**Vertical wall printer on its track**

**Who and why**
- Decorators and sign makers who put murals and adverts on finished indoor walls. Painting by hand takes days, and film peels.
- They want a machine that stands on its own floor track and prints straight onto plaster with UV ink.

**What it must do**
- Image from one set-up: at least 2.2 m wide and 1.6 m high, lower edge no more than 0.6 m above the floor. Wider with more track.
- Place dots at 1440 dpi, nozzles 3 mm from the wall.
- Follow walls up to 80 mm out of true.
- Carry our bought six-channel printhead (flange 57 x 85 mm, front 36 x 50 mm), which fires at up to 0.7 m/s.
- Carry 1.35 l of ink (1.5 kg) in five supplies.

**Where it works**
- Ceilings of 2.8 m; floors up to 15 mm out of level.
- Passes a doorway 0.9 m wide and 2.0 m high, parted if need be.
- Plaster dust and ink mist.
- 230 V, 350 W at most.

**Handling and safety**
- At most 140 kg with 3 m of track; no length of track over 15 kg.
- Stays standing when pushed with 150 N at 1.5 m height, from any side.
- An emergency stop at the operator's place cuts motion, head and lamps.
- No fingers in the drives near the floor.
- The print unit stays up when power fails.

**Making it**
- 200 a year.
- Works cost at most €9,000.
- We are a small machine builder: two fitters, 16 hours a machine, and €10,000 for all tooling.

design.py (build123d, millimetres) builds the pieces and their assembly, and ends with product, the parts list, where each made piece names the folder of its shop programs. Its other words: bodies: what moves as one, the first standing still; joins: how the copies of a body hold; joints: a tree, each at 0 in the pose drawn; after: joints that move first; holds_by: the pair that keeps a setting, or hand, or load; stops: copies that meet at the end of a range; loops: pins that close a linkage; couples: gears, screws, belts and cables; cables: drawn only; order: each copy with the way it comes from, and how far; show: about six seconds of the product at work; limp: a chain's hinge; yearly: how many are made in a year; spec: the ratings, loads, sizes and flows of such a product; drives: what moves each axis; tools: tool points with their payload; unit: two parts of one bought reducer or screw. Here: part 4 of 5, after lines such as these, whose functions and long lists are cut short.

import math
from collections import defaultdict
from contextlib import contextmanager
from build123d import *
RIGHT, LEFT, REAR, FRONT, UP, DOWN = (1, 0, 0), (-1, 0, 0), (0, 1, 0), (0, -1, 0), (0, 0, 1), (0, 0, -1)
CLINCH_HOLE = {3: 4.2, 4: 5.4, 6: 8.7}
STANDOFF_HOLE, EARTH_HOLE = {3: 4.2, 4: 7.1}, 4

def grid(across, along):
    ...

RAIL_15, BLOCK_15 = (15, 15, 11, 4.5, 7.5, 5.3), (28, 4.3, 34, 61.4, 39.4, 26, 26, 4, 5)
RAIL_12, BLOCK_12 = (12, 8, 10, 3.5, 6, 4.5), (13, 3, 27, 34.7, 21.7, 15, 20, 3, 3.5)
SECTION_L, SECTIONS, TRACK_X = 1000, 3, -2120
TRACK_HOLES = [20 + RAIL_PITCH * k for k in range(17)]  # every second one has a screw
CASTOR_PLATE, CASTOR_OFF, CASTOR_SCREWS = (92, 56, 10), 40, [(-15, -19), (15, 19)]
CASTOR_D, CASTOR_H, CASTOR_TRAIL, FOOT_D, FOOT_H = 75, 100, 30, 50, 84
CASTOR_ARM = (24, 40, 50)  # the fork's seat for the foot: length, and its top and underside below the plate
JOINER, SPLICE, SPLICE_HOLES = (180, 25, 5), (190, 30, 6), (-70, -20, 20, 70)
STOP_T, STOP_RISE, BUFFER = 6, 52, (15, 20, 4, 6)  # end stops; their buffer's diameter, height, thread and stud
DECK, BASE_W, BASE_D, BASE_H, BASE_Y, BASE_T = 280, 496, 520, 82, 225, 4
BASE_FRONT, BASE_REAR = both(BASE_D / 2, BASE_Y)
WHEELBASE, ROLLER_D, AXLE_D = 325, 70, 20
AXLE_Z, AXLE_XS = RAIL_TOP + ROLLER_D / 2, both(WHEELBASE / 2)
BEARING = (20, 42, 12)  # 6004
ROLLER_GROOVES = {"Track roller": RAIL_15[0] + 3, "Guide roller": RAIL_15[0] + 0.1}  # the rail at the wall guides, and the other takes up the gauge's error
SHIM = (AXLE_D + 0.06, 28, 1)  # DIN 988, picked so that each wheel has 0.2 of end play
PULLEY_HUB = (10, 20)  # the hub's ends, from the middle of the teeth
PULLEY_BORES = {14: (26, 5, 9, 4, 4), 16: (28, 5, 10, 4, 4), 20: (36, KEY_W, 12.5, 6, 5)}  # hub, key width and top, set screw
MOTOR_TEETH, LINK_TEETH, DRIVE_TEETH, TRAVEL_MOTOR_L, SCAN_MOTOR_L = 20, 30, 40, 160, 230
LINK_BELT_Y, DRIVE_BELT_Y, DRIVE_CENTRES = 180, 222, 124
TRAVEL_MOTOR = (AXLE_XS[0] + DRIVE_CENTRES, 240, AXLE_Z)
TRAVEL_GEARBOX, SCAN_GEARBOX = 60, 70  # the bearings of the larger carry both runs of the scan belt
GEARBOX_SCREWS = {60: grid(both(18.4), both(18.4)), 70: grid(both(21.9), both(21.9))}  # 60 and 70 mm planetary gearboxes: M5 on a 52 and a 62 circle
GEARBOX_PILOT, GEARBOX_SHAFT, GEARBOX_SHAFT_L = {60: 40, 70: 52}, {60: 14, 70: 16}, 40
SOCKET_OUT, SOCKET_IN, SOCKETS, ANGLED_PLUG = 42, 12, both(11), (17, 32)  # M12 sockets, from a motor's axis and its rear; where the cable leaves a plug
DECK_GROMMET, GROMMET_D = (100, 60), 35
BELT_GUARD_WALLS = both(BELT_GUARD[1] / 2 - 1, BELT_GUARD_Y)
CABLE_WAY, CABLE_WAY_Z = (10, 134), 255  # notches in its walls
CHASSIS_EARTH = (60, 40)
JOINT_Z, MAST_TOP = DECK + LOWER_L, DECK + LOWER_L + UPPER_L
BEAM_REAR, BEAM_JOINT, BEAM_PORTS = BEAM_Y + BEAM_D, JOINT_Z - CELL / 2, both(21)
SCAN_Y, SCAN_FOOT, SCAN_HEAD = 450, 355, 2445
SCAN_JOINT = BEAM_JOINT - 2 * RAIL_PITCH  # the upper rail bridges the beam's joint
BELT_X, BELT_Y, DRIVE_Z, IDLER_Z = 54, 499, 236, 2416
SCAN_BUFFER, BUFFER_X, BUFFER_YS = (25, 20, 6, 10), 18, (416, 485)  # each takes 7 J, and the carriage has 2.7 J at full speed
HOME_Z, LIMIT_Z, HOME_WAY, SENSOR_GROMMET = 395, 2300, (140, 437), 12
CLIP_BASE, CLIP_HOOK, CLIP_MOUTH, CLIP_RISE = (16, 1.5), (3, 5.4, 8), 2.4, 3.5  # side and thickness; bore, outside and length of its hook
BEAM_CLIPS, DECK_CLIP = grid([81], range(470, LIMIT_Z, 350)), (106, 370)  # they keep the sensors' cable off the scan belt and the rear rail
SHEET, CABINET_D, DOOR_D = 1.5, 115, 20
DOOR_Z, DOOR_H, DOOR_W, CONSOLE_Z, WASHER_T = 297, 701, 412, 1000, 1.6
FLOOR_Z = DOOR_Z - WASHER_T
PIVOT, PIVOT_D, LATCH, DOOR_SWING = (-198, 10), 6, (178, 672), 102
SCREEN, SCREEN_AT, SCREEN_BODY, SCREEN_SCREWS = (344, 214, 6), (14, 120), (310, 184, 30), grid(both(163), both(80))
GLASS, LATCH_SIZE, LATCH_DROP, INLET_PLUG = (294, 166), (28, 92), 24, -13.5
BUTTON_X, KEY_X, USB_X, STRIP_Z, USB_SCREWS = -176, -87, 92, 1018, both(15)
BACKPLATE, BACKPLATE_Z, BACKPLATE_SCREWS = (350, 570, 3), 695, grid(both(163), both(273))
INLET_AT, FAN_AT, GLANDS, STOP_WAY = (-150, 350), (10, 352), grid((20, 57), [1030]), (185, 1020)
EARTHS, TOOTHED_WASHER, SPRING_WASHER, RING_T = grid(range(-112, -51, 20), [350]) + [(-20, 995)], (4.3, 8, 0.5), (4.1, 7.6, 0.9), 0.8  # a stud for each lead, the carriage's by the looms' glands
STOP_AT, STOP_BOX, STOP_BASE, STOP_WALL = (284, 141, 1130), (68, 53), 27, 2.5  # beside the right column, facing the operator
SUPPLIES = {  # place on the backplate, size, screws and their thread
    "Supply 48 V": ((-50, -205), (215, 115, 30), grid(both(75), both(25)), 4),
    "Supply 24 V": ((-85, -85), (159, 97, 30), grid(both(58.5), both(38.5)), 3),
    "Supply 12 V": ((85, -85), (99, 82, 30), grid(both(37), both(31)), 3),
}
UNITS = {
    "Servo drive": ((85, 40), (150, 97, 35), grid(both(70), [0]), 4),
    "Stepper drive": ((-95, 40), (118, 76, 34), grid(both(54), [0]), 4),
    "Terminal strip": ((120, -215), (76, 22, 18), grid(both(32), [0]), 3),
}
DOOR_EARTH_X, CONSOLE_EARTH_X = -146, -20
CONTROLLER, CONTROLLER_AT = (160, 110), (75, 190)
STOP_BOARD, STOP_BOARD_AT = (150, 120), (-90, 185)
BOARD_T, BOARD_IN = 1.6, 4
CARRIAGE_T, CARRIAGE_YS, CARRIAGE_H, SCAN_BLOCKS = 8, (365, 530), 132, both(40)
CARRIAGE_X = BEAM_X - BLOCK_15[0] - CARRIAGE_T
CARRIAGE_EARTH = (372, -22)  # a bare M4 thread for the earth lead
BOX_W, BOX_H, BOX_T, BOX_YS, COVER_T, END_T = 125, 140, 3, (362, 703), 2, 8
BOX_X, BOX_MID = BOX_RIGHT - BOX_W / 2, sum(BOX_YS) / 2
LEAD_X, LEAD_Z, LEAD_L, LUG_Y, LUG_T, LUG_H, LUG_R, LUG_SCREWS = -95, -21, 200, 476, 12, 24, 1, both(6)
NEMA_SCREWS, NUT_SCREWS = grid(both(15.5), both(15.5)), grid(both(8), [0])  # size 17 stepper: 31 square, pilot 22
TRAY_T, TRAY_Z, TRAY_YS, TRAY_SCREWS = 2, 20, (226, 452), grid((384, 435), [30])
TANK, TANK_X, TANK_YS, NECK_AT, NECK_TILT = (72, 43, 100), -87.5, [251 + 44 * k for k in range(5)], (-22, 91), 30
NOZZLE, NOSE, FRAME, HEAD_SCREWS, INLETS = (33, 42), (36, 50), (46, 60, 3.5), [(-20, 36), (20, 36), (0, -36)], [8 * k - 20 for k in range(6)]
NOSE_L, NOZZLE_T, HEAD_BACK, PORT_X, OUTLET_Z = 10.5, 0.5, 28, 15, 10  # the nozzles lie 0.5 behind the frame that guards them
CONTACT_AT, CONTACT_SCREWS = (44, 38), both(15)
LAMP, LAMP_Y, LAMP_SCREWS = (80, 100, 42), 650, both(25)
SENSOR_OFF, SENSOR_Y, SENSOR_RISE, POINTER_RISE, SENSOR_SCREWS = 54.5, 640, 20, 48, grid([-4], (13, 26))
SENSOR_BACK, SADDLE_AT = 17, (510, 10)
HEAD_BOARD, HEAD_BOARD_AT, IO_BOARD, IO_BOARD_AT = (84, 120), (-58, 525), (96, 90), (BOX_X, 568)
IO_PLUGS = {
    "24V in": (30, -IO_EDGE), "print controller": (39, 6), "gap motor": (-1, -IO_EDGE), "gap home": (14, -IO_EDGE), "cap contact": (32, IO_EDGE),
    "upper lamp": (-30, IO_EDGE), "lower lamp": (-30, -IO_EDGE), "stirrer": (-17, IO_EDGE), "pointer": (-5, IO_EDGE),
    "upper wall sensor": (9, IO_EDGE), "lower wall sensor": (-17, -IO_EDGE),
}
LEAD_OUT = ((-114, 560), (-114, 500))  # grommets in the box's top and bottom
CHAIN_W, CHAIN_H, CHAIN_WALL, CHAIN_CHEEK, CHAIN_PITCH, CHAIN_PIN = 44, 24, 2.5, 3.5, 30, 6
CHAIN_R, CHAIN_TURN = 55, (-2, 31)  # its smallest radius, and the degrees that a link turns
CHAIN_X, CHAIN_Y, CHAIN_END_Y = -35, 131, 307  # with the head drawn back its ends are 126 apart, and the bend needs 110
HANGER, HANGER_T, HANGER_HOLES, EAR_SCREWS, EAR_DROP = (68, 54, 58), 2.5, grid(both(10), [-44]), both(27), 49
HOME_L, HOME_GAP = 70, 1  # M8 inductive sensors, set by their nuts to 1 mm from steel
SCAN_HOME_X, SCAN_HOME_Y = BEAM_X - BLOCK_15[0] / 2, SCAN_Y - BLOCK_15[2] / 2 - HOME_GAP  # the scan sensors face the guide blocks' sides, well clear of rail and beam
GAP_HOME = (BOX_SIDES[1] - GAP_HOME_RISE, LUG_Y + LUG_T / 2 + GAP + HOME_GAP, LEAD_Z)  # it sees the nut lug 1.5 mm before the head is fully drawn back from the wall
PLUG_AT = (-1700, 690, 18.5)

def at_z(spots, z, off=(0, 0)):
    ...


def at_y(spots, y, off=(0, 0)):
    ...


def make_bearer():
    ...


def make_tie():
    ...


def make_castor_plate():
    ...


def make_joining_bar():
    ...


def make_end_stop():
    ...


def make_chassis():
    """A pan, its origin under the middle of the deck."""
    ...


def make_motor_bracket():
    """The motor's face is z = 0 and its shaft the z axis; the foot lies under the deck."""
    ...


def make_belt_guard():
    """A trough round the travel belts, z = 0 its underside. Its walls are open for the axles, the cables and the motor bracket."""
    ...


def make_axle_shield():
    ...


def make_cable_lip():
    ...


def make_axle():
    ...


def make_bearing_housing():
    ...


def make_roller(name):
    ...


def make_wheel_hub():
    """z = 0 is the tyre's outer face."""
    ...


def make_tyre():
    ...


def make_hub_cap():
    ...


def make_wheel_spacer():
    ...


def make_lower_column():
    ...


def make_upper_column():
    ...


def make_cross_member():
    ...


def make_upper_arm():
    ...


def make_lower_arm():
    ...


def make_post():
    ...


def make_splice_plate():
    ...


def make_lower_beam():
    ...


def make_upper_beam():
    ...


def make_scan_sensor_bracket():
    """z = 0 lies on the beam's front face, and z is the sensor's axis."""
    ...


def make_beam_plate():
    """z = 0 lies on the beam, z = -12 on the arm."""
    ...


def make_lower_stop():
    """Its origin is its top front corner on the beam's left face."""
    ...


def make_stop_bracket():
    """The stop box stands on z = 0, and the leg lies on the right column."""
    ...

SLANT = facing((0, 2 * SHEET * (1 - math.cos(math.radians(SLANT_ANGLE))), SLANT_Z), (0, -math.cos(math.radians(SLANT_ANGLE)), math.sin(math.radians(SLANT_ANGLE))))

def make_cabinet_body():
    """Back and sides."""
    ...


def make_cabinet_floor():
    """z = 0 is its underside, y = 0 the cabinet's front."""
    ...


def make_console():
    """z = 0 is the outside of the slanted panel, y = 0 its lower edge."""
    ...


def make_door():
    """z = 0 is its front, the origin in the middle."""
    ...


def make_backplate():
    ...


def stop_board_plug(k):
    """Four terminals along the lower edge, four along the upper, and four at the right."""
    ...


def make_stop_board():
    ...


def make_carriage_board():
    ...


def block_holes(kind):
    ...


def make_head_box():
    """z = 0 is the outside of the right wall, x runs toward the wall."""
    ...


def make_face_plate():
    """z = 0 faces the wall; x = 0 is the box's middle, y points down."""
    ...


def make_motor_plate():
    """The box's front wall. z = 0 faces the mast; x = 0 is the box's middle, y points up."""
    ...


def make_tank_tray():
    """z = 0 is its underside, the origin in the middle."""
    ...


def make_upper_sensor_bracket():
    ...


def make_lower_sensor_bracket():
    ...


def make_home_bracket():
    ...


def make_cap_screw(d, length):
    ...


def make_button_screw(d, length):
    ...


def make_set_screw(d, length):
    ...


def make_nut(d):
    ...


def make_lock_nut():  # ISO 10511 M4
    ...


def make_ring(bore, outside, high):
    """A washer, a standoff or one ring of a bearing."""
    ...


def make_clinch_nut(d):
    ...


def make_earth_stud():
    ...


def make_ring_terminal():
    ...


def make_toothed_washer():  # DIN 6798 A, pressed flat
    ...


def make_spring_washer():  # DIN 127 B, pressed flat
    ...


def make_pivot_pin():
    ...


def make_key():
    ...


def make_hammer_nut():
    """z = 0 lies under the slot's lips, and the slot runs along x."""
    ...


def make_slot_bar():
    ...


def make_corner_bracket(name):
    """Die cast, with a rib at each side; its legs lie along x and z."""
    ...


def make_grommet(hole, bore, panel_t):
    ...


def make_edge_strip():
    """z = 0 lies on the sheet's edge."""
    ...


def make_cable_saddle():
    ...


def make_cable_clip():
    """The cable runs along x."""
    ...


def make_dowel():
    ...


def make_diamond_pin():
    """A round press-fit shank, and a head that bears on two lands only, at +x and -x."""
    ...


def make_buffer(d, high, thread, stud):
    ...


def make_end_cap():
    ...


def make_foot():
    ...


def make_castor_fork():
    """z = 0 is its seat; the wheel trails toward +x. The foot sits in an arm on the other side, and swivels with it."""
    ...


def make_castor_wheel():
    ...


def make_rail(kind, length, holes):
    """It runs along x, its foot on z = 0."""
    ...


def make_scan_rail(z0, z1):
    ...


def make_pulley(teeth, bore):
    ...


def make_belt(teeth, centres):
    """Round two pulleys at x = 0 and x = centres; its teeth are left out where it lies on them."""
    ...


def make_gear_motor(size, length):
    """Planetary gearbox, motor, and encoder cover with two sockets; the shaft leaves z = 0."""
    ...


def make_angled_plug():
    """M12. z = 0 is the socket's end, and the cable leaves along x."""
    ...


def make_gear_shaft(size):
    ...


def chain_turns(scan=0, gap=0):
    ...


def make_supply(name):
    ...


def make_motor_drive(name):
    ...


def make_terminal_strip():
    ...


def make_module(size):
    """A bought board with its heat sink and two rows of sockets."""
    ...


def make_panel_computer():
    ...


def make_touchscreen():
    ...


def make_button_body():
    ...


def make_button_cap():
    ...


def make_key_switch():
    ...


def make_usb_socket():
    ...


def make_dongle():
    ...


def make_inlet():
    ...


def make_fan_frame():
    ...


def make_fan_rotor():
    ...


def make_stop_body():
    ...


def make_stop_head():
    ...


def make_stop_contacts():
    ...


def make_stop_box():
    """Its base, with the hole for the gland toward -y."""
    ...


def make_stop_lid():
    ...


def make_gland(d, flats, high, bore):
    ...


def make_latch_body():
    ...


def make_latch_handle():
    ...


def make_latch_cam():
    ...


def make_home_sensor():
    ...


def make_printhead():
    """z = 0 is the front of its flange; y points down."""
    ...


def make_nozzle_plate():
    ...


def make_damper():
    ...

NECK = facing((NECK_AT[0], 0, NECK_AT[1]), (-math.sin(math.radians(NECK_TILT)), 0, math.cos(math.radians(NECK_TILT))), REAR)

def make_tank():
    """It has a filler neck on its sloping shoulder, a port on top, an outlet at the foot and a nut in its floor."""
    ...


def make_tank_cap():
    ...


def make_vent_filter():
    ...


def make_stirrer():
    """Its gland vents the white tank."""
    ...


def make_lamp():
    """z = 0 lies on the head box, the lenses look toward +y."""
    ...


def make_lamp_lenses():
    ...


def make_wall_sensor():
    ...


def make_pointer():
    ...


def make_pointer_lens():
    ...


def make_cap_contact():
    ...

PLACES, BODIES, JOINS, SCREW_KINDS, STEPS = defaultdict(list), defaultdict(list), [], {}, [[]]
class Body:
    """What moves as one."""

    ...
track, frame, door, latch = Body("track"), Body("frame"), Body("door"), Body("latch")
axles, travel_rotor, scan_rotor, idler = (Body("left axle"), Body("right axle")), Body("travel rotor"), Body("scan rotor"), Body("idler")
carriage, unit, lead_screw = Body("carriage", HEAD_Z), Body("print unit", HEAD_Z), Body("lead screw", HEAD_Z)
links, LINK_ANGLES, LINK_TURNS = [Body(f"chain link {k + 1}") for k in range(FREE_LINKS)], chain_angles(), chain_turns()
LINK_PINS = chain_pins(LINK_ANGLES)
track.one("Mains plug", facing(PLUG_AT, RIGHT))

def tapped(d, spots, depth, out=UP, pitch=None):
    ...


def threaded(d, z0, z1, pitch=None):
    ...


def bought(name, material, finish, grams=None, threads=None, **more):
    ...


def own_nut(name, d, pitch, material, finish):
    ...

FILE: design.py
MADE = {  # material, finish: pieces
    ("aluminium 6063-T6", "aluminium"): ["Bearer", "Tie", "Lower column", "Upper column", "Cross member", "Upper arm", "Lower arm", "Post", "Lower beam", "Upper beam"],
    ("mild steel S235", "zinc steel"): ["End stop", "Motor bracket", "Nut lug"],
    ("mild steel S235", "black paint"): ["Joining bar", "Chassis", "Hold down hook", "Stop bracket"],
    ("steel DC01", "#2b2b2d paint"): ["Cabinet body", "Cabinet floor", "Console", "Door", "Pulley guard", "Chain hanger"],
    ("steel C45", "steel"): ["Axle"],
    ("steel C45", "blackened steel"): list(ROLLER_GROOVES),
    ("aluminium 6061-T6", "aluminium"): ["Bearing housing", "Wheel hub", "Hub cap", "Wheel spacer", "Castor plate"],
    ("aluminium 6061-T6", "#e8762a paint"): ["Splice plate"],
    ("aluminium 6061-T6", "black anodised"): ["Beam plate", "Idler bracket", "Idler guard", "Lower stop", "Upper stop", "Carriage plate", "Slide plate", "Belt clamp", "Tension clamp", "Clamp cap", "Face plate", "Motor plate", "Storage cap"],
    ("aluminium 5052-H32", "black anodised"): ["Belt guard", "Axle shield", "Cable lip", "Head box", "Head cover", "Tank tray", "Upper sensor bracket", "Lower sensor bracket", "Home bracket", "Scan sensor bracket"],
    ("aluminium 5052-H32", "aluminium"): ["Backplate"],
    ("rubber NR", "black rubber"): ["Tyre"],
    ("FR4", "green"): ["Stop board", "Carriage board"],
}
STANDARD = {
    "Nut M3": "ISO4032 M3", "Nut M4": "ISO4032 M4", "Nut M10": "ISO4032 M10", "Thin nut M8": "ISO4035 M8x1", "Thin nut M12": "ISO4035 M12x1",
    **{f"Clinch nut M{d}": f"CLINCH M{d}" for d in CLINCH_HOLE}, "Lock nut": "ISO10511 M4", "Dowel": "ISO2338 8x30", "Standoff M3x8": "STANDOFF M3x8", "Standoff M4x10": "STANDOFF M4x10",
    "Earth stud": "STUD M4x12", "Cap magnet": "MAGNET 6x3", "Nylon washer": "NYLON M6", "Bearing inner ring": "BEARING 6004", "Bearing outer ring": "BEARING 6004",
}
CASTOR = "swivel castor 75 x 25 with an M10 seat for a levelling foot in its fork, stem M10 x 10, 60 kg"
TRAVEL_DRIVE = "closed-loop stepper size 23, 1.2 N m, 48 V 4 A, with 1000 line encoder and planetary gearbox 10:1"
SCAN_DRIVE = "servo motor 400 W 48 V 1.27 N m, with 24 V spring brake, absolute encoder and planetary gearbox 3:1, size 70, radial load 1050 N"
GAP_DRIVE = "lead screw stepper motor size 17, 24 V 1.2 A, 0.4 N m, Tr8 x 2, 200 long"
SCAN_GUIDE = "profile rail and carriage 15, standard, {} long, 11.4 kN"
BARE_RAIL = "profile rail 15, {} long, ends ground for butting"
GAP_GUIDE = "profile rail and carriage miniature 12, standard, 245 long, 2.84 kN"
PULLEY = "timing pulley HTD 5M, {} teeth, 15 mm belt, bore {}, keyway"
BELT = "timing belt round-tooth 5 mm, 15 wide, {}"
IDLER = "timing pulley HTD 5M, 20 teeth, 15 mm belt, idler on two 608 ball bearings, bore 8"
CHAIN = f"drag chain 19 x 37, with covers, radius {CHAIN_R}, with end connectors, strain relief and brass M5 inserts"
COMPUTER = "panel computer with 13.3 inch touchscreen, 12 V 25 W, 8 GB, 256 GB"
BUTTON = "panel push button 16 mm, momentary, green cap lit by 12 V"
E_STOP = "emergency stop button 22 mm, 40 mm head, pull release, 2 NC, in its box 68 x 68"
KEY_SWITCH = "panel key switch 16 mm, 3 positions, off, on, and start with spring return, 2 NO"
GLAND = "cable gland M25 x 1.5, for 16 mm conduit, nylon"
SMALL_GLAND = "cable gland M12 x 1.5, for 3 to 6.5 mm cable, nylon"
FAN = "axial fan 80 x 80 x 25, 24 V 2 W, ball bearing"
CAM_LATCH = "cam lock with flush swing handle, key and detent, 19 mm barrel, quarter turn"
PRINTHEAD = "piezo printhead, 6 x 180 nozzles, 42 V, with thermistor"
INK_TANK = "ink tank 270 ml, UV-blocking, with screw cap and brass M4 insert"
NECK_THREAD = [{"male": True, "d": 28, "pitch": 3, "from": list((NECK * Pos(0, 0, 2)).position), "to": list((NECK * Pos(0, 0, 12)).position)}]
UV_LAMP = "UV LED curing lamp 395 nm, 24 V 40 W, with fan and thermal cut-out"
WALL_SENSOR = "ultrasonic distance sensor M18 x 1, 24 V, 20 to 150 mm, analogue"
POINTER = "laser pointer module M12 x 1, red, 5 V 1 mW"
GEARBOX_THREADS = {size: tapped(5, at_z(screws, 0), 10) for size, screws in GEARBOX_SCREWS.items()}
EAR_THREADS = tapped(5, at_y(grid(EAR_SCREWS, [0]), -CHAIN_H / 2), 6, FRONT)


def pulley_entry(teeth, bore):
    hub, _, top, d, _ = PULLEY_BORES[bore]
    return bought(PULLEY.format(teeth, bore), "aluminium", "aluminium", threads=tapped(d, [(hub / 2, 0, sum(PULLEY_HUB) / 2)], hub / 2 - top - 0.3, RIGHT))


def block_entry(name, kind, grams):
    return bought(name, "steel", "steel", grams, tapped(kind[7], at_z(block_holes(kind), kind[0]), kind[8]))


def buffer_entry(size):
    return bought("rubber buffer mount {} x {} M{}, one stud {} mm".format(*size), "rubber", "black rubber", threads=threaded(size[2], -size[3], 0))


def supply_entry(piece, rating, grams):
    _, size, holes, d = SUPPLIES[piece]
    return bought("enclosed power supply {}, {} x {} x {}, 100 to 240 V in, with terminal cover".format(rating, *size), "aluminium", "aluminium", grams, tapped(d, at_z(holes, 0), 4, DOWN))


BOUGHT = {
    "Hammer nut": bought("hammer nut for profile 30, slot 8, M6, steel", "steel", "zinc steel", 3.2, tapped(6, [(0, 0, 1.6)], 5.8)),
    "Slot bar": bought("T-slot nut for profile, slot 8, bar 180 long, 4 x M6, steel", "steel", "zinc steel", threads=tapped(6, at_z(grid(SPLICE_HOLES, [0]), 1.6), 5.8)),
    "Tie bracket": bought("corner bracket 28 x 28 x 28 for profile 30, die cast", "aluminium", "black paint"),
    "Arm bracket": bought("corner bracket 58 x 58 x 28 for profile 30, die cast", "aluminium", "grey paint"),
    "Frame bracket": bought("corner bracket 58 x 58 x 58 for profile 30, die cast", "aluminium", "dark grey paint"),
    "End cap": bought("tube end plug or cap, plug for slot profile 30 x 60", "PA6", "black plastic"),
    "Levelling foot": bought("levelling foot M10 x 60, base 50, 350 kg", "steel", "zinc steel", 130, threaded(10, 24, FOOT_H)),
    "Castor fork": bought(CASTOR, "steel", "zinc steel", 270, threaded(10, 0, CASTOR_PLATE[2]) + tapped(10, [(-CASTOR_OFF, 0, -CASTOR_ARM[1])], CASTOR_ARM[2] - CASTOR_ARM[1])),
    "Castor wheel": bought(CASTOR, "TPU", "#a81c1c plastic", 90),
    "Track rail": bought(BARE_RAIL.format(SECTION_L), "steel", "steel", 1450),
    "Lower scan rail": bought(SCAN_GUIDE.format(SCAN_JOINT - SCAN_FOOT), "steel", "steel", 1290),
    "Upper scan rail": bought(BARE_RAIL.format(SCAN_HEAD - SCAN_JOINT), "steel", "steel", 1740),
    "Scan block": block_entry(SCAN_GUIDE.format(SCAN_JOINT - SCAN_FOOT), BLOCK_15, 180),
    "Gap rail": bought(GAP_GUIDE, "steel", "steel", 160),
    "Gap block": block_entry(GAP_GUIDE, BLOCK_12, 34),
    "Hook screw, thread lock": {"bought": "ISO7380 M6x10", "finish": "blackened steel"},  # its nylon thread lock bears being undone
    "Buffer": buffer_entry(BUFFER),
    "Scan buffer": buffer_entry(SCAN_BUFFER),
    "Deck grommet": bought("rubber grommet for a 35 mm hole, 35 x 28, 4 mm panel", "rubber", "black rubber"),
    "Sensor grommet": bought("rubber grommet for a 12 mm hole, 12 x 8, 4 mm panel", "rubber", "black rubber"),
    "Floor grommet": bought("rubber grommet for a 35 mm hole, 35 x 28, 1.5 mm panel", "rubber", "black rubber"),
    "Box grommet": bought("rubber grommet for a 16 mm hole, 16 x 12, 3 mm panel", "rubber", "black rubber"),
    "Shim ring": bought("shim ring 20 x 28 x 1, steel, DIN 988", "steel", "steel"),
    "Edge strip": bought("self-adhesive rubber edge strip for 2 mm sheet, 120 long", "rubber", "black rubber"),
    "Cable saddle": bought("self-adhesive cable saddle 26 x 16, nylon", "PA6", "black plastic"),
    "Cable clip": bought("self-adhesive cable clip 16 x 16 for a 3 mm cable, nylon", "PA6", "black plastic"),
    "Key": bought("parallel key DIN6885 A 6 x 6 x 20, steel C45", "steel", "steel"),
    "Diamond pin": bought("diamond locating pin 8 x 30, press-fit shank 8 p6 x 15, hardened steel", "steel", "steel"),
    "Pivot pin": bought("self-clinching pilot pin 6 x 8, stainless", "stainless steel 304", "stainless steel"),
    "Ring terminal": bought("crimp ring terminal for an M4 stud, bare, 2.5 mm2", "copper", "tin"),
    "Toothed washer": bought("serrated lock washer M4, DIN 6798 A, 4.3 x 8 x 0.5", "steel", "zinc steel"),
    "Spring washer": bought("spring lock washer M4, DIN 127 B, 4.1 x 7.6 x 0.9", "steel", "zinc steel"),
    "Motor plug": bought("motor plug M12, 4 pins, moulded elbow, 250 V 4 A", "PA6", "black plastic"),
    "Encoder plug": bought("encoder plug M12, 8 pins, moulded elbow, 30 V 2 A", "PA6", "black plastic"),
    "Travel motor": bought(TRAVEL_DRIVE, "steel", "black paint", 2200, GEARBOX_THREADS[TRAVEL_GEARBOX]),
    "Travel motor shaft": bought(TRAVEL_DRIVE, "steel", "steel", 80),
    "Scan motor": bought(SCAN_DRIVE, "steel", "black paint", 3300, GEARBOX_THREADS[SCAN_GEARBOX]),
    "Scan motor shaft": bought(SCAN_DRIVE, "steel", "steel", 80),
    "Gap motor": bought(GAP_DRIVE, "steel", "black paint", 280, tapped(3, at_z(NEMA_SCREWS, 0), 4.5)),
    "Lead screw": bought(GAP_DRIVE, "stainless steel 304", "stainless steel", 80, threaded(8, 2, LEAD_L, 2)),
    "Lead nut": bought(GAP_DRIVE, "brass", "brass", 12, tapped(8, [(0, 0, 11.5)], 15, pitch=2) + tapped(3, at_z(NUT_SCREWS, 0), 3.5)),
    "Motor pulley": pulley_entry(MOTOR_TEETH, GEARBOX_SHAFT[TRAVEL_GEARBOX]),
    "Scan pulley": pulley_entry(MOTOR_TEETH, GEARBOX_SHAFT[SCAN_GEARBOX]),
    "Link pulley": pulley_entry(LINK_TEETH, AXLE_D),
    "Drive pulley": pulley_entry(DRIVE_TEETH, AXLE_D),
    "Idler": bought(IDLER, "aluminium", "aluminium"),
    "Idler sleeve": bought(IDLER, "steel", "steel"),
    "Link belt": bought(BELT.format("endless, 800 long, 160 teeth"), "rubber", "black rubber", flexible=True),
    "Drive belt": bought(BELT.format("endless, 400 long, 80 teeth"), "rubber", "black rubber", flexible=True),
    "Scan belt": bought(BELT.format("steel cord, cut to 4440 long, its ends in the clamps"), "rubber", "black rubber", flexible=True),
    "Chain run": bought(CHAIN, "PA6", "#262628 plastic", threads=EAR_THREADS),
    "Chain link": bought(CHAIN, "PA6", "#262628 plastic"),
    "Chain end": bought(CHAIN, "PA6", "#262628 plastic", threads=EAR_THREADS),
    "Supply 48 V": supply_entry("Supply 48 V", "48 V 350 W, 7.3 A", 760),
    "Supply 24 V": supply_entry("Supply 24 V", "24 V 150 W, 6.5 A", 480),
    "Supply 12 V": supply_entry("Supply 12 V", "12 V 50 W, 4.2 A", 230),
    "Servo drive": bought("servo drive 48 V, 10 A, 30 A peak, step and direction, with brake chopper", "aluminium", "black paint", 550),
    "Stepper drive": bought("closed-loop stepper drive 48 V, 7 A peak, step and direction", "aluminium", "black paint", 280),
    "Terminal strip": bought("terminal strip with mounting feet, 6 poles, 450 V, 15 A", "PA6", "white plastic", 35),
    "Print controller": bought("print controller board for one piezo head and three axes, 24 V 8 W, USB 3.0", "FR4", "green plastic", 160),
    "Head board": bought("printhead driver board, 48 V 15 W", "FR4", "green plastic", 110),
    "Panel computer": bought(COMPUTER, "aluminium", "#4a4c50 paint", 1800, tapped(3, at_z(SCREEN_SCREWS, 0), 4.5, DOWN)),
    "Touchscreen": bought(COMPUTER, "glass", "#d5e2ea plastic"),
    "Power button": bought(BUTTON, "stainless steel 304", "stainless steel", 14, threaded(16, -15, 0, 1)),
    "Power button cap": bought(BUTTON, "PC", "#58d040 plastic"),
    "Power button nut": own_nut(BUTTON, 16, 1, "brass", "nickel"),
    "Key switch": bought(KEY_SWITCH, "zinc", "chrome", 28, threaded(16, -15, 0, 1)),
    "Key switch nut": own_nut(KEY_SWITCH, 16, 1, "brass", "nickel"),
    "USB socket": bought("USB 3.0 panel socket with lead", "ABS", "black plastic"),
    "Licence dongle": bought("USB licence dongle", "ABS", "black plastic"),
    "Mains inlet": bought("IEC appliance inlet with switch, fuse and mains filter, C14, 6 A, fuse T 5 A", "PA6", "black plastic", 40),
    "Mains coupler": bought("IEC C13 coupler with lock against pulling out, 10 A, moulded on the mains lead", "PVC", "black plastic"),
    "Mains plug": bought("European mains plug CEE 7/7, 10 A, 5 m cord 3 x 1 mm2", "PVC", "black plastic"),
    "Fan frame": bought(FAN, "PBT-GF30", "black plastic", 50),
    "Fan rotor": bought(FAN, "PBT-GF30", "black plastic", 35),
    "Stop box": bought(E_STOP, "PC", "grey plastic"),
    "Stop box lid": bought(E_STOP, "PC", "yellow plastic"),
    "Stop button": bought(E_STOP, "PA6", "yellow plastic", 14, threaded(22, -13, 0, 1.5)),
    "Stop button head": bought(E_STOP, "PA6", "red plastic", 14),
    "Stop button nut": own_nut(E_STOP, 22, 1.5, "PA6", "grey plastic"),
    "Stop button contacts": bought(E_STOP, "PA6", "grey plastic", 28),
    "Gland": bought(GLAND, "PA6", "black plastic", threads=threaded(25, -10, 0, 1.5)),
    "Gland nut": own_nut(GLAND, 25, 1.5, "PA6", "black plastic"),
    "Small gland": bought(SMALL_GLAND, "PA6", "black plastic", threads=threaded(12, -10, 0, 1.5)),
    "Small gland nut": own_nut(SMALL_GLAND, 12, 1.5, "PA6", "black plastic"),
    "Latch body": bought(CAM_LATCH, "zinc", "black paint", threads=threaded(19, -DOOR_D, 0, 1)),
    "Latch handle": bought(CAM_LATCH, "zinc", "black paint", threads=tapped(4, [(0, 0, -DOOR_D - SHEET - 3.1)], 9, DOWN)),
    "Latch nut": own_nut(CAM_LATCH, 19, 1, "steel", "zinc steel"),
    "Latch cam": bought(CAM_LATCH, "steel", "zinc steel"),
    "Home sensor": bought("inductive proximity sensor M8 x 1, 24 V, 2.5 mm on steel", "brass", "nickel", 20, threaded(8, -HOME_L, 0, 1)),
    "Printhead": bought(PRINTHEAD, "PPS-GF40", "black plastic", 95),
    "Nozzle plate": bought(PRINTHEAD, "stainless steel 304", "#c9a36a paint"),
    "Damper": bought("ink damper with filter and self-sealing valve that holds the nozzles at 0.5 kPa of suction, UV-blocking", "PP", "black plastic", 6),
    "Ink tank": bought(INK_TANK, "HDPE", "black plastic", threads=tapped(4, [(0, 0, 0)], 7, DOWN) + tapped(10, [(PORT_X, 0, TANK[2])], 6, pitch=1) + NECK_THREAD),
    "Tank cap": bought(INK_TANK, "PP", "#cfcdc4 plastic", threads=tapped(28, [(0, 0, 2)], 10, DOWN, pitch=3)),
    "Vent filter": bought("air vent filter M10 x 1", "PP", "grey plastic", threads=threaded(10, -6, 0, 1)),
    "Stirrer": bought("ink stirrer with gear motor 24 V 1 W, vented gland M10 x 1", "steel", "dark grey paint", 90, threaded(10, -6, 0, 1)),
    "UV lamp": bought(UV_LAMP, "aluminium", "black anodised", 380, tapped(4, at_z(grid([0], LAMP_SCREWS), 0), 6, DOWN)),
    "UV lamp lenses": bought(UV_LAMP, "glass", "#7a5cff plastic"),
    "Wall sensor": bought(WALL_SENSOR, "PBT-GF30", "#e0b020 plastic", 35, threaded(18, -30, 26, 1)),
    "Wall sensor nut": own_nut(WALL_SENSOR, 18, 1, "PBT-GF30", "black plastic"),
    "Pointer": bought(POINTER, "aluminium", "black anodised", 25, threaded(12, -30, 2, 1)),
    "Pointer lens": bought(POINTER, "PC", "red plastic"),
    "Cap contact": bought("reed contact for the storage cap, 24 V, flanged", "ABS", "black plastic"),
    "Cap catch": bought("toggle catch plate, 10 x 24, stainless", "stainless steel 304", "stainless steel"),
    "Cap latch": bought("toggle latch 40 x 15, wire bail, with side flanges, stainless", "stainless steel 304", "stainless steel"),
    "Cap seal": bought("capping cup 31 x 40 for the printhead, with drain hole", "rubber EPDM", "black rubber"),
    "Luer port": bought("female luer adapter M5", "PP", "black plastic", threads=threaded(5, -6, 0)),
    "Syringe": bought("luer syringe 10 ml, UV-blocking", "PP", "black plastic", 7),
}


# ---------------------------------------------------------------- cables and tubes where they run inside

def cable(d, finish, *points, body=frame):
    """Points are (x, y, z), or (body, (x, y, z)) where the cable passes to another body; a fourth item gives its direction."""
    names, spots, ways = [], [], []
    for p in points:
        if isinstance(p[0], Body):
            body, p = p
        names.append(body.name)
        spots.append(Vector(p[:3]) + body.origin.position)
        ways.append(p[3] if len(p) > 3 else None)
    chords = [(b - a).normalized() for a, b in zip(spots, spots[1:])]
    ways = [Vector(way) if way else a + b for way, a, b in zip(ways, chords[:1] + chords, chords + chords[-1:])]
    return {"d": d, "finish": finish, "through": [[name, [round(v, 1) for v in p], [round(v, 3) for v in way.normalized()]] for name, p, way in zip(names, spots, ways)]}


PLATE_Y = CABINET_D - 10 - BACKPLATE[2]


def terminal(piece, k):
    """The k-th screw of a supply or the terminal strip, or the k-th plug of a drive or board."""
    if piece in SUPPLIES:
        (x, z), (length, _, high), _, _ = SUPPLIES[piece]
        return x + length / 2 - 8.5, PLATE_Y - high + 10.5, BACKPLATE_Z + z + 9.5 * (k - 3)
    if piece == "Terminal strip":
        (x, z), (_, _, high), _, _ = UNITS[piece]
        return x + 9 * (k // 2) - 22.5, PLATE_Y - high + 6, BACKPLATE_Z + z + 11 * (k % 2) - 5.5
    if piece in UNITS:
        (x, z), (length, wide, _), _, _ = UNITS[piece]
        return x + (k - 1.5) * length / 5.5, PLATE_Y - 24, BACKPLATE_Z + z + 6 - wide / 2
    if piece == "Stop board":
        (x, z), (u, v) = STOP_BOARD_AT, stop_board_plug(k)
        return x + u, PLATE_Y + BACKPLATE[2] - 8 - BOARD_T, BACKPLATE_Z + z + v
    (x, z), (length, wide) = CONTROLLER_AT, CONTROLLER
    return x + (k % 4 - 1.5) * length / 5, PLATE_Y + BACKPLATE[2] - 8 - 11, BACKPLATE_Z + z + (wide / 2 - 6) * (1 if k > 3 else -1)


def wire(d, finish, start, end, y=45, via=()):
    """From a terminal on the backplate forward, across, and back into another."""
    a, b = Vector(start), Vector(end)
    lead = Vector(b.X - a.X, 0, b.Z - a.Z).normalized() * min(25, (b - a).length / 3)
    return cable(d, finish, (*start, FRONT), *(via or [(a.X + lead.X, y, a.Z + lead.Z), (b.X - lead.X, y, b.Z - lead.Z)]), (*end, REAR))

def motor_cable(d, start, k, *rest):
    """From the backplate down through the cabinet's floor and the deck."""
    x, y = DECK_GROMMET[0] + 8.5 * math.cos(k * math.tau / 5), DECK_GROMMET[1] + 8.5 * math.sin(k * math.tau / 5)
    return cable(d, BLACK, (*start, FRONT), (start[0], 30 + 7 * (k % 2), start[2] - 50), (x + 4 * k, 30 + 7 * (k % 2), 420), (x, y, FLOOR_Z + 20, DOWN), (x, y, DECK - 10, DOWN), *rest)


def loom(k):
    gland, x, shift = GLANDS[k][0], CHAIN_X + 9 - 18 * k, 15 * k
    rise = [(45, 165, 1240), (60, 150, 1410), (35, 155, 1600), (22, 185, 2000), (42, 205, 2310)]
    z = GLANDS[k][1]
    chain = [(link, (x, (a.Y + b.Y) / 2, (a.Z + b.Z) / 2, tuple(b - a))) for link, a, b in zip(links, LINK_PINS, LINK_PINS[1:])]
    return cable(16, BLACK, (gland, CABINET_D - 10, z, REAR), (gland, CABINET_D + 30, z, REAR), (gland + 3, 195, z + 55, UP), *[(u + shift, v + shift, w) for u, v, w in rise],
                 (8 - k, 168 + 5 * k, 2370 + 22 * k), (x, CHAIN_Y, MAST_TOP - 62, DOWN), (x, CHAIN_Y, LINK_PINS[0].Z + CHAIN_PITCH / 2, DOWN), *chain,
                 (unit, (x, CHAIN_END_Y, TRAY_Z - EAR_DROP, UP)), (x, CHAIN_END_Y, TRAY_Z - EAR_DROP + 10, UP))


def io_plug(name, way):
    x, y = IO_PLUGS[name]
    return IO_BOARD_AT[0] + x, IO_BOARD_AT[1] + y, 8 + BOARD_T - BOX_H / 2, way


def head_lead(k, plug, *rest, d=3):
    """From a plug of the carriage board through a grommet of the head box, beyond or below the way of the nut lug."""
    board, top = io_plug(plug, UP), IO_PLUGS[plug][1] > 0
    s, (x, y) = 1 if top else -1, LEAD_OUT[0 if top else 1]
    x, y = x + 3.5 * math.cos(k * math.tau / 5), y + 3.5 * math.sin(k * math.tau / 5)
    between = [(x + 4, y + 20, -15), (x, y, 40, UP)] if top else [((x + board[0]) / 2, (y + board[1]) / 2, -42), (x, y, -58, DOWN)]
    return cable(d, BLACK, board, *between, (x, y, s * (BOX_H / 2 + 4), (0, 0, s)), *rest, body=unit)


def past_lug(d, plug, x, z, *start):
    """Through the saddle above the way of the nut lug, down behind its end, and back to a plug under it."""
    end = io_plug(plug, DOWN)
    return cable(d, BLACK, *start, (x, SADDLE_AT[0], z, REAR), (x, 543, z, REAR), (end[0], 573, -17, DOWN), (end[0], 552, -39, FRONT), end, body=unit)


def over_belts(front_x, rear_x):
    return [(x, y, CABLE_WAY_Z + 6, REAR) for x, y in zip((front_x, rear_x), BELT_GUARD_WALLS)]


def ink_tube(k):
    """From a tank to its damper. The two white tubes share one length up to a Y piece."""
    y, x, z = TANK_YS[min(k, 4)], BOX_X + INLETS[k], TRAY_Z + TRAY_T + OUTLET_Z
    lane = -36 + 4.5 * (k % 3), z + 5 * (k // 3) + 5 * (k == 5)
    return cable(4, "black plastic", (TANK_X + TANK[0] / 2 + 5, y, z, RIGHT), (lane[0] + 4, y + 18, lane[1], REAR), (lane[0], 470, lane[1], REAR), (x, 570, 14, REAR), (x, BOX_YS[1] - END_T - HEAD_BACK - 46, 14, REAR), body=unit)


BLACK, RED, GREY, EARTH = "black rubber", "red plastic", "grey plastic", "#7fb52a plastic"
INLET_BACK, BARREL = (INLET_AT[0], CABINET_D - 24, INLET_AT[1]), TOOTHED_WASHER[2] + 2.2
STUDS = at_y(EARTHS, CABINET_D - SHEET - BARREL, (0, 18))
PC_BACK = lambda u: (*(SLANT * Pos(u, SCREEN_AT[1] - 60, -SCREEN_BODY[2])).position, tuple(SLANT.z_axis.direction))
TRAVEL_PLUGS = [(TRAVEL_MOTOR[0] - SOCKET_OUT - ANGLED_PLUG[0], TRAVEL_MOTOR[1] + TRAVEL_MOTOR_L - SOCKET_IN - ANGLED_PLUG[1], AXLE_Z + v, REAR) for v in SOCKETS]
SCAN_PLUGS = [(BELT_X + SOCKET_OUT, BASE_REAR - BASE_T - SCAN_MOTOR_L + SOCKET_IN, DRIVE_Z + v, LEFT) for v in SOCKETS]
SCAN_SENSOR_END = (SCAN_HOME_X, SCAN_HOME_Y - HOME_L)
WALL_SENSOR_END = SENSOR_Y - SENSOR_BACK - 62
CHAIN_OUT = lambda k: (CHAIN_X + 9 - 18 * k, CHAIN_END_Y, TRAY_Z - EAR_DROP + 10, UP)

# Rails: mains 100 to 240 V, 350 W, from the plug by the fused, switched inlet and the terminal strip to three supplies; earth to studs on cabinet, door, console and chassis, and by the first loom to the carriage.
#   48 V 7.3 A: by an inrush limiter and relays K1 and K2 of the stop board to the servo drive (scan, 2.5 A at full speed, limited to 5.5 A) and the stepper drive (travel, 1 A; 4 A a phase),
#     and by a 1 A fuse, the print controller and the second loom to the head board.
#   24 V 6.5 A: print controller; by a 1.1 A fuse to stop circuit, fan and scan brake; by a 5 A fuse, K1, K2 and the first loom to the carriage board,
#     where the lamps (1.7 A each), the gap motor (1.2 A a phase), and the stirrer with the sensors have their own fuses.
#   12 V 4.2 A: panel computer. 5 V 0.5 A from the carriage board's regulator: pointer and logic.
# Scan motor, brake and encoder: servo drive and the stop board's brake switch, two cables. Travel motor and encoder: stepper drive, two cables.
# Scan home and limit sensors: print controller. Gap motor: stepper module on the carriage board. Gap home sensor, both wall sensors and the cap contact: carriage board.
# Printhead and thermistor: head board, two flat cables; print data, and the carriage board's signals, by the second loom. Fan: stop board.
# Each contact of the stop button drops one of the force-guided relays K1 and K2. Either cuts drives, head and lamps, lets the brake close, and tells the print controller, which drops its job.
# They stay off until the key is turned to start, and then pull in only if both had dropped. The power button starts the computer.
CABLES = [
    cable(8, BLACK, (track, (PLUG_AT[0] + 62, *PLUG_AT[1:], RIGHT)), (-1500, 600, 60), (-1300, 447, 185), (-1116, 434, 190), (-980, 415, 195), (-870, 398, 195), (-754, 382, 180), (-580, 352, 185), (-410, 362, 200),
          (frame, (-285, 345, 240)), (-240, 340, DECK + 12), (-145, 390, DECK + 5), (-95, 330, DECK + 5), (-160, 240, DECK + 5), (-225, 290, DECK + 13), (-175, 365, DECK + 14), (-125, 300, DECK + 16),
          (INLET_AT[0], 215, DECK + 45), (INLET_AT[0], CABINET_D + 53, INLET_AT[1] + INLET_PLUG, FRONT)),
    wire(6, GREY, INLET_BACK, terminal("Terminal strip", 0)),
    *[wire(5, GREY, terminal("Terminal strip", k), terminal(piece, 1), 52) for k, piece in zip((1, 3, 5), SUPPLIES)],
    cable(3, EARTH, (INLET_BACK[0] + 8, *INLET_BACK[1:], FRONT), (-130, 72, 385), (STUDS[0][0], 100, 395), (*STUDS[0], DOWN)),
    cable(3, EARTH, (*STUDS[1], UP), (-102, 85, 395), (-170, 45, 370), (door, (-180, PIVOT[1] + 4, 325)), (DOOR_EARTH_X - 18, PIVOT[1], DOOR_Z + SHEET + BARREL, RIGHT)),
    cable(3, EARTH, (*STUDS[2], UP), (-105, 95, 402), (-192, 68, 460, UP), (-192, 68, 900, UP), (-150, 45, 985), (-65, 22, 1006), (CONSOLE_EARTH_X - 18, PIVOT[1], CONSOLE_Z + SHEET + BARREL, RIGHT)),
    cable(3, EARTH, (*STUDS[3], UP), (-40, 80, 392), (60, 62, 345), (*DECK_GROMMET, FLOOR_Z + 20, DOWN), (*DECK_GROMMET, DECK - 8, DOWN), (96, 46, 260),
          (CHASSIS_EARTH[0] + 18, CHASSIS_EARTH[1], DECK - BASE_T - BARREL, LEFT)),
    cable(3, EARTH, (*STUDS[4], UP), (-12, 95, 1030), (5, 84, 1030), (GLANDS[0][0], CABINET_D - 10, GLANDS[0][1], REAR)),
    wire(6, RED, terminal("Supply 48 V", 5), terminal("Stop board", 3), 50),
    wire(4, RED, terminal("Stop board", 8), terminal("Print controller", 4), 50),
    wire(3, GREY, terminal("Stop board", 11), terminal("Print controller", 7), 60),
    wire(5, RED, terminal("Supply 24 V", 5), terminal("Stop board", 0), 55),
    wire(4, RED, terminal("Supply 24 V", 6), terminal("Print controller", 0), 56),
    wire(6, RED, terminal("Stop board", 2), terminal("Servo drive", 0), 44),
    wire(4, GREY, terminal("Stop board", 9), terminal("Servo drive", 2), 36),
    wire(3, GREY, terminal("Stop board", 10), terminal("Servo drive", 1), 30),
    wire(5, RED, terminal("Stop board", 1), terminal("Stepper drive", 0), 56),
    wire(4, GREY, terminal("Print controller", 2), terminal("Servo drive", 1), 56),
    wire(4, GREY, terminal("Print controller", 1), terminal("Stepper drive", 1), 38),
    cable(4, RED, (*terminal("Supply 12 V", 5), FRONT), (160, 52, 660), (165, 52, 980), (140, 70, 1050), PC_BACK(120)),
    cable(4, BLACK, (*terminal("Print controller", 6), FRONT), (90, 60, 980), (90, 75, 1060), PC_BACK(90)),
    cable(3, BLACK, (USB_X, 22, STRIP_Z, REAR), (75, 60, 1030), (62, 75, 1070), PC_BACK(60)),
    cable(3, BLACK, (BUTTON_X, 32, STRIP_Z, REAR), (-150, 62, 1035), (-125, 75, 1070), PC_BACK(-120)),
    cable(3, BLACK, (KEY_X, 26, STRIP_Z, REAR), (-95, 55, 995), (-105, 65, 955), (*Vector(terminal("Stop board", 5)) + (2.5, 0, 0), REAR)),
    cable(5, BLACK, *[(STOP_AT[0], STOP_AT[1] - STOP_BASE / 2, STOP_AT[2] - drop, DOWN) for drop in (19, 60)], (255, 160, 1028), (210, 175, STOP_WAY[1], LEFT),
          *[(STOP_WAY[0], CABINET_D + v, STOP_WAY[1], FRONT) for v in (25, -15)], (150, 45, 985), (-15, 50, 960), (*terminal("Stop board", 7), REAR)),
    cable(3, BLACK, (FAN_AT[0] - 40, CABINET_D - 14, FAN_AT[1] + 30, LEFT), (-60, 70, 392), (-140, 58, 402), (-178, 58, 450, UP), (-178, 58, 910, UP), (-158, 62, 950), (*terminal("Stop board", 4), REAR)),
    cable(8, BLACK, (*terminal("Stop board", 6), FRONT), (-50, 55, 975), (10, 60, 1015), (GLANDS[0][0], CABINET_D - 10, GLANDS[0][1], REAR)),
    cable(8, BLACK, (*terminal("Print controller", 5), FRONT), (58, 55, 975), (GLANDS[1][0], CABINET_D - 10, GLANDS[1][1], REAR)),
    motor_cable(7, terminal("Servo drive", 3), 0, (112, 86, 244, REAR), *over_belts(116, 128), SCAN_PLUGS[0]),
    motor_cable(6, terminal("Servo drive", 2), 1, (103, 88, 250, REAR), *over_belts(104, 119), SCAN_PLUGS[1]),
    motor_cable(6, terminal("Stepper drive", 3), 2, (82, 86, 251), *over_belts(60, 20), (14, 272, 262), (-20, 308, 262, LEFT), (-66, 308, 262, LEFT), (-95, 328, 246), TRAVEL_PLUGS[1]),
    motor_cable(5, terminal("Stepper drive", 2), 3, (70, 80, 256), *over_belts(50, 14), (9, 268, 262), (-20, 299, 262, LEFT), (-70, 299, 262, LEFT), (-99, 316, 236), TRAVEL_PLUGS[0]),
    # One cable to the lower scan sensor, which goes on behind the beam to the upper
    motor_cable(3, terminal("Print controller", 3), 4, (95, 85, 260), *over_belts(93, 102), (104, 300, 268), (*DECK_CLIP, DECK - BASE_T - CLIP_RISE, REAR), (108, 420, 262), (125, HOME_WAY[1], 258), (*HOME_WAY, DECK - BASE_T, UP),
                (*HOME_WAY, HOME_Z - 50, UP), (120, 395, HOME_Z - 8), (62, 336, HOME_Z, LEFT), (*SCAN_SENSOR_END, HOME_Z, REAR)),
    cable(3, BLACK, (*HOME_WAY, HOME_Z - 50, UP), (120, 470, 420), *[(*p, UP) for p in at_y(BEAM_CLIPS, BEAM_REAR + CLIP_RISE)], (102, 468, LIMIT_Z - 45), (100, 395, LIMIT_Z - 15),
          (62, 336, LIMIT_Z, LEFT), (*SCAN_SENSOR_END, LIMIT_Z, REAR)),
    loom(0),
    loom(1),
    cable(3, EARTH, CHAIN_OUT(0), (-18, 320, -3), (-12, 338, -30, DOWN), (-12, 338, -85, DOWN), (4, 338, -101, RIGHT), (carriage, (20, 338, -85, UP)), (20, 338, -40, UP),
          (CARRIAGE_X + CARRIAGE_T + BARREL, CARRIAGE_EARTH[0] - 18, CARRIAGE_EARTH[1], REAR), body=unit),
    cable(7, BLACK, CHAIN_OUT(1), (-40, 332, 4, REAR), (-40, 445, 4, REAR), (HEAD_BOARD_AT[0] + 12, HEAD_BOARD_AT[1] - 54, BOX_H / 2 - 19, UP), body=unit),
    cable(5, BLACK, CHAIN_OUT(1), (-36, 332, 13, REAR), (-32, 440, 13, REAR), (-22, SADDLE_AT[0], 14, REAR), (-24, 560, 17), (-28.5, 582, -15, DOWN), io_plug("print controller", DOWN), body=unit),
    past_lug(7, "24V in", -15, 6, CHAIN_OUT(0), (-28, 332, 4, REAR), (-26, 440, 4, REAR)),
    past_lug(3, "gap motor", -32, 5, (LEAD_X + 21.15, 340, LEAD_Z + 10, RIGHT), (-56, 345, 0), (-50, 366, 2, REAR), (-47, 455, 3)),
    cable(3, BLACK, (GAP_HOME[0], GAP_HOME[1] + HOME_L, LEAD_Z, REAR), (-50, 616, -32, DOWN), (-51, 603, -43, FRONT), (-53, 545, -43, FRONT), io_plug("gap home", DOWN), body=unit),
    cable(3, BLACK, (BOX_X + CONTACT_AT[0], BOX_YS[1] - 14, CONTACT_AT[1], FRONT), (-22, 650, 10), io_plug("cap contact", DOWN), body=unit),
    head_lead(1, "upper lamp", (-110, 575, 92), (BOX_X - 36, LAMP_Y - LAMP[1] / 2, 91, REAR), d=4),
    head_lead(4, "upper wall sensor", (-90, 535, 92), (-30, 530, 92), (BOX_X + SENSOR_OFF, WALL_SENSOR_END, BOX_H / 2 + SENSOR_RISE, REAR)),
    head_lead(0, "pointer", (-85, 565, 110), (-30, 580, 118), (BOX_X + SENSOR_OFF, SENSOR_Y - 30, BOX_H / 2 + POINTER_RISE, REAR)),
    head_lead(3, "stirrer", (-105, 520, 125), (-85, 470, 175), (TANK_X + PORT_X, TANK_YS[-1], TRAY_Z + TRAY_T + TANK[2] + 45, DOWN)),
    head_lead(0, "lower lamp", (-104, 540, -92), (BOX_X - 36, LAMP_Y - LAMP[1] / 2, -91, REAR), d=4),
    head_lead(2, "lower wall sensor", (-120, 525, -90), (BOX_X - SENSOR_OFF, WALL_SENSOR_END, -BOX_H / 2 - SENSOR_RISE, REAR)),
    *[cable(0.4, "white plastic", (BOX_X + u, HEAD_BOARD_AT[1] + 54, BOX_H / 2 - 19, DOWN), (BOX_X + u, 610, 42, REAR), (BOX_X + u, y - 14, 46, REAR), (BOX_X + u, y, 31, DOWN), body=unit) for u, y in ((-5, 683), (5, 675))],
    *[ink_tube(k) for k in range(6)],
]


def stroke(start, end, seconds):
    steps, moves = max(1, math.ceil(abs(end[0] - start[0]) / CHAIN_PITCH)), []
    for k in range(1, steps + 1):
        scan, gap, travel = (a + (b - a) * k / steps for a, b in zip(start, end))
        turns = [(link.name, round(now - drawn, 3)) for link, now, drawn in zip(links, chain_turns(scan, gap), LINK_TURNS)]
        moves.append({"move": {"scan": scan, "gap": gap, "travel": travel, **dict(turns[1:-2])}, "seconds": seconds / steps, "steady": steps > 1})
    return moves


def copies(name, piece):
    return [at * piece for at in PLACES[name]]


if __name__ == "__main__":
    assembly = Compound(children=[
        *copies("Bearer", make_bearer()),  # Bearer
        *copies("Track rail", make_rail(RAIL_15, SECTION_L, TRACK_HOLES)),  # Track rail
        *copies("Cap screw M4x16", make_cap_screw(4, 16)),  # Cap screw M4x16
        *copies("Tie", make_tie()),  # Tie
        *copies("End cap", make_end_cap()),  # End cap
        *copies("Hammer nut", make_hammer_nut()),  # Hammer nut
        *copies("Tie bracket", make_corner_bracket("Tie bracket")),  # Tie bracket
        *copies("Button screw M6x12", make_button_screw(6, 12)),  # Button screw M6x12
        *copies("Castor plate", make_castor_plate()),  # Castor plate
        *copies("Cap screw M6x16", make_cap_screw(6, 16)),  # Cap screw M6x16
        *copies("Castor fork", make_castor_fork()),  # Castor fork
        *copies("Castor wheel", make_castor_wheel()),  # Castor wheel
        *copies("Levelling foot", make_foot()),  # Levelling foot
        *copies("Nut M10", make_nut(10)),  # Nut M10
        *copies("Slot bar", make_slot_bar()),  # Slot bar
        *copies("Joining bar", make_joining_bar()),  # Joining bar
        *copies("End stop", make_end_stop()),  # End stop
        *copies("Cap screw M8x20", make_cap_screw(8, 20)),  # Cap screw M8x20
        *copies("Buffer", make_buffer(*BUFFER)),  # Buffer
        *copies("Chassis", make_chassis()),  # Chassis
        *copies("Earth stud", make_earth_stud()),  # Earth stud
        *copies("Toothed washer", make_toothed_washer()),  # Toothed washer
        *copies("Spring washer", make_spring_washer()),  # Spring washer
        *copies("Ring terminal", make_ring_terminal()),  # Ring terminal
        *copies("Nut M4", make_nut(4)),  # Nut M4
        *copies("Deck grommet", make_grommet(GROMMET_D, 28, BASE_T)),  # Deck grommet
        *copies("Sensor grommet", make_grommet(SENSOR_GROMMET, 8, BASE_T)),  # Sensor grommet
        *copies("Cable clip", make_cable_clip()),  # Cable clip
        *copies("Lower column", make_lower_column()),  # Lower column
        *copies("Lower beam", make_lower_beam()),  # Lower beam
        *copies("Dowel", make_dowel()),  # Dowel
        *copies("Diamond pin", make_diamond_pin()),  # Diamond pin
        *copies("Scan sensor bracket", make_scan_sensor_bracket()),  # Scan sensor bracket
        *copies("Home sensor", make_home_sensor()),  # Home sensor
        *copies("Thin nut M8", make_nut(8)),  # Thin nut M8
        *copies("Cabinet body", make_cabinet_body()),  # Cabinet body
        *copies("Standoff M4x10", make_ring(4, STANDOFF_HOLE[4], 10)),  # Standoff M4x10
        *copies("Mains inlet", make_inlet()),  # Mains inlet
        *copies("Button screw M3x8", make_button_screw(3, 8)),  # Button screw M3x8
        *copies("Nut M3", make_nut(3)),  # Nut M3
        *copies("Fan frame", make_fan_frame()),  # Fan frame
        *copies("Fan rotor", make_fan_rotor()),  # Fan rotor
        *copies("Button screw M4x35", make_button_screw(4, 35)),  # Button screw M4x35
        *copies("Lock nut", make_lock_nut()),  # Lock nut
        *copies("Stop bracket", make_stop_bracket()),  # Stop bracket
        *copies("Stop box", make_stop_box()),  # Stop box
        *copies("Stop box lid", make_stop_lid()),  # Stop box lid
        *copies("Stop button", make_stop_body()),  # Stop button
        *copies("Stop button head", make_stop_head()),  # Stop button head
        *copies("Stop button nut", make_nut(22)),  # Stop button nut
        *copies("Stop button contacts", make_stop_contacts()),  # Stop button contacts
        *copies("Gland", make_gland(25, 30, 30, 17)),  # Gland
        *copies("Gland nut", make_nut(25)),  # Gland nut
        *copies("Small gland", make_gland(12, 15, 20, 6.5)),  # Small gland
        *copies("Small gland nut", make_nut(12)),  # Small gland nut
        *copies("Cabinet floor", make_cabinet_floor()),  # Cabinet floor
        *copies("Floor grommet", make_grommet(GROMMET_D, 28, SHEET)),  # Floor grommet
        *copies("Button screw M6x10", make_button_screw(6, 10)),  # Button screw M6x10
        *copies("Beam plate", make_beam_plate()),  # Beam plate
        *copies("Lower arm", make_lower_arm()),  # Lower arm
        *copies("Cap screw M6x12", make_cap_screw(6, 12)),  # Cap screw M6x12
        *copies("Cap screw M5x20", make_cap_screw(5, 20)),  # Cap screw M5x20
        *copies("Button screw M8x16", make_button_screw(8, 16)),  # Button screw M8x16
        *copies("Post", make_post()),  # Post
        *copies("Frame bracket", make_corner_bracket("Frame bracket")),  # Frame bracket
        *copies("Motor bracket", make_motor_bracket()),  # Motor bracket
        *copies("Clinch nut M6", make_clinch_nut(6)),  # Clinch nut M6
        *copies("Travel motor", make_gear_motor(TRAVEL_GEARBOX, TRAVEL_MOTOR_L)),  # Travel motor
        *copies("Travel motor shaft", make_gear_shaft(TRAVEL_GEARBOX)),  # Travel motor shaft
        *copies("Motor plug", make_angled_plug()),  # Motor plug
        *copies("Encoder plug", make_angled_plug()),  # Encoder plug
        *copies("Button screw M5x12", make_button_screw(5, 12)),  # Button screw M5x12
        *copies("Motor pulley", make_pulley(MOTOR_TEETH, GEARBOX_SHAFT[TRAVEL_GEARBOX])),  # Motor pulley
        *copies("Set screw M4x4", make_set_screw(4, 4)),  # Set screw M4x4
        *copies("Scan motor", make_gear_motor(SCAN_GEARBOX, SCAN_MOTOR_L)),  # Scan motor
        *copies("Scan motor shaft", make_gear_shaft(SCAN_GEARBOX)),  # Scan motor shaft
        *copies("Scan pulley", make_pulley(MOTOR_TEETH, GEARBOX_SHAFT[SCAN_GEARBOX])),  # Scan pulley
        *copies("Axle", make_axle()),  # Axle
        *copies("Key", make_key()),  # Key
        *copies("Drive pulley", make_pulley(DRIVE_TEETH, AXLE_D)),  # Drive pulley
        *copies("Set screw M6x5", make_set_screw(6, 5)),  # Set screw M6x5
        *copies("Link pulley", make_pulley(LINK_TEETH, AXLE_D)),  # Link pulley
        *copies("Track roller", make_roller("Track roller")),  # Track roller
        *copies("Guide roller", make_roller("Guide roller")),  # Guide roller
        *copies("Set screw M6x8", make_set_screw(6, 8)),  # Set screw M6x8
        *copies("Bearing housing", make_bearing_housing()),  # Bearing housing
        *copies("Bearing inner ring", make_ring(BEARING[0], 27, BEARING[2])),  # Bearing inner ring
        *copies("Bearing outer ring", make_ring(27.5, *BEARING[1:])),  # Bearing outer ring
        *copies("Button screw M5x16", make_button_screw(5, 16)),  # Button screw M5x16
        *copies("Wheel spacer", make_wheel_spacer()),  # Wheel spacer
        *copies("Shim ring", make_ring(*SHIM)),  # Shim ring
        *copies("Tyre", make_tyre()),  # Tyre
        *copies("Wheel hub", make_wheel_hub()),  # Wheel hub
        *copies("Hub cap", make_hub_cap()),  # Hub cap
        *copies("Button screw M8x20", make_button_screw(8, 20)),  # Button screw M8x20
        *copies("Link belt", make_belt((LINK_TEETH, LINK_TEETH), WHEELBASE)),  # Link belt
        *copies("Drive belt", make_belt((DRIVE_TEETH, MOTOR_TEETH), DRIVE_CENTRES)),  # Drive belt
        *copies("Belt guard", make_belt_guard()),  # Belt guard
        *copies("Axle shield", make_axle_shield()),  # Axle shield
        *copies("Cable lip", make_cable_lip()),  # Cable lip
        *copies("Edge strip", make_edge_strip()),  # Edge strip
        *copies("Button screw M4x6", make_button_screw(4, 6)),  # Button screw M4x6
        *copies("Backplate", make_backplate()),  # Backplate
        *copies("Standoff M3x8", make_ring(3, STANDOFF_HOLE[3], 8)),  # Standoff M3x8
        *copies("Print controller", make_module(CONTROLLER)),  # Print controller
        *copies("Button screw M3x6", make_button_screw(3, 6)),  # Button screw M3x6
        *copies("Stop board", make_stop_board()),  # Stop board
        *copies("Supply 48 V", make_supply("Supply 48 V")),  # Supply 48 V
        *copies("Supply 24 V", make_supply("Supply 24 V")),  # Supply 24 V
        *copies("Supply 12 V", make_supply("Supply 12 V")),  # Supply 12 V
        *copies("Clinch nut M4", make_clinch_nut(4)),  # Clinch nut M4
        *copies("Servo drive", make_motor_drive("Servo drive")),  # Servo drive
        *copies("Button screw M4x8", make_button_screw(4, 8)),  # Button screw M4x8
        *copies("Stepper drive", make_motor_drive("Stepper drive")),  # Stepper drive
        *copies("Terminal strip", make_terminal_strip()),  # Terminal strip
        *copies("Button screw M4x10", make_button_screw(4, 10)),  # Button screw M4x10
        *copies("Nylon washer", make_ring(6.4, 12, WASHER_T)),  # Nylon washer
        *copies("Door", make_door()),  # Door
        *copies("Pivot pin", make_pivot_pin()),  # Pivot pin
        *copies("Latch body", make_latch_body()),  # Latch body
        *copies("Latch handle", make_latch_handle()),  # Latch handle
        *copies("Latch nut", make_nut(19)),  # Latch nut
        *copies("Latch cam", make_latch_cam()),  # Latch cam
        *copies("Console", make_console()),  # Console
        *copies("Panel computer", make_panel_computer()),  # Panel computer
        *copies("Touchscreen", make_touchscreen()),  # Touchscreen
        *copies("Button screw M3x5", make_button_screw(3, 5)),  # Button screw M3x5
        *copies("Power button", make_button_body()),  # Power button
        *copies("Power button cap", make_button_cap()),  # Power button cap
        *copies("Power button nut", make_nut(16)),  # Power button nut
        *copies("Key switch", make_key_switch()),  # Key switch
        *copies("Key switch nut", make_nut(16)),  # Key switch nut
        *copies("USB socket", make_usb_socket()),  # USB socket
        *copies("Licence dongle", make_dongle()),  # Licence dongle
        *copies("Upper column", make_upper_column()),  # Upper column
        *copies("Splice plate", make_splice_plate()),  # Splice plate
        *copies("Upper beam", make_upper_beam()),  # Upper beam
        *copies("Cross member", make_cross_member()),  # Cross member
        *copies("Upper arm", make_upper_arm()),  # Upper arm
        *copies("Arm bracket", make_corner_bracket("Arm bracket")),  # Arm bracket
        *copies("Lower scan rail", make_scan_rail(SCAN_FOOT, SCAN_JOINT)),  # Lower scan rail
        *copies("Upper scan rail", make_scan_rail(SCAN_JOINT, SCAN_HEAD)),  # Upper scan rail
        *copies("Lower stop", make_lower_stop()),  # Lower stop
        *copies("Scan buffer", make_buffer(*SCAN_BUFFER)),  # Scan buffer
        *copies("Head box", make_head_box()),  # Head box
        *copies("Box grommet", make_grommet(16, 12, BOX_T)),  # Box grommet
        *copies("UV lamp", make_lamp()),  # UV lamp
        *copies("UV lamp lenses", make_lamp_lenses()),  # UV lamp lenses
        *copies("Cap screw M4x8", make_cap_screw(4, 8)),  # Cap screw M4x8
        *copies("Head board", make_module(HEAD_BOARD)),  # Head board
        *copies("Upper sensor bracket", make_upper_sensor_bracket()),  # Upper sensor bracket
        *copies("Wall sensor", make_wall_sensor()),  # Wall sensor
        *copies("Wall sensor nut", make_nut(18)),  # Wall sensor nut
        *copies("Carriage board", make_carriage_board()),  # Carriage board
        *copies("Lower sensor bracket", make_lower_sensor_bracket()),  # Lower sensor bracket
        *copies("Cable saddle", make_cable_saddle()),  # Cable saddle
        *copies("Pointer", make_pointer()),  # Pointer
        *copies("Pointer lens", make_pointer_lens()),  # Pointer lens
        *copies("Thin nut M12", make_nut(12)),  # Thin nut M12
        *copies("Face plate", make_face_plate()),  # Face plate
        *copies("Printhead", make_printhead()),  # Printhead
        *copies("Nozzle plate", make_nozzle_plate()),  # Nozzle plate
        *copies("Cap screw M3x8", make_cap_screw(3, 8)),  # Cap screw M3x8
        *copies("Damper", make_damper()),  # Damper

        *copies("Cap contact", make_cap_contact()),  # Cap contact
        *copies("Motor plate", make_motor_plate()),  # Motor plate
        *copies("Home bracket", make_home_bracket()),  # Home bracket
        *copies("Tank tray", make_tank_tray()),  # Tank tray
        *copies("Clinch nut M3", make_clinch_nut(3)),  # Clinch nut M3
        *copies("Ink tank", make_tank()),  # Ink tank
        *copies("Tank cap", make_tank_cap()),  # Tank cap
        *copies("Vent filter", make_vent_filter()),  # Vent filter
        *copies("Stirrer", make_stirrer()),  # Stirrer
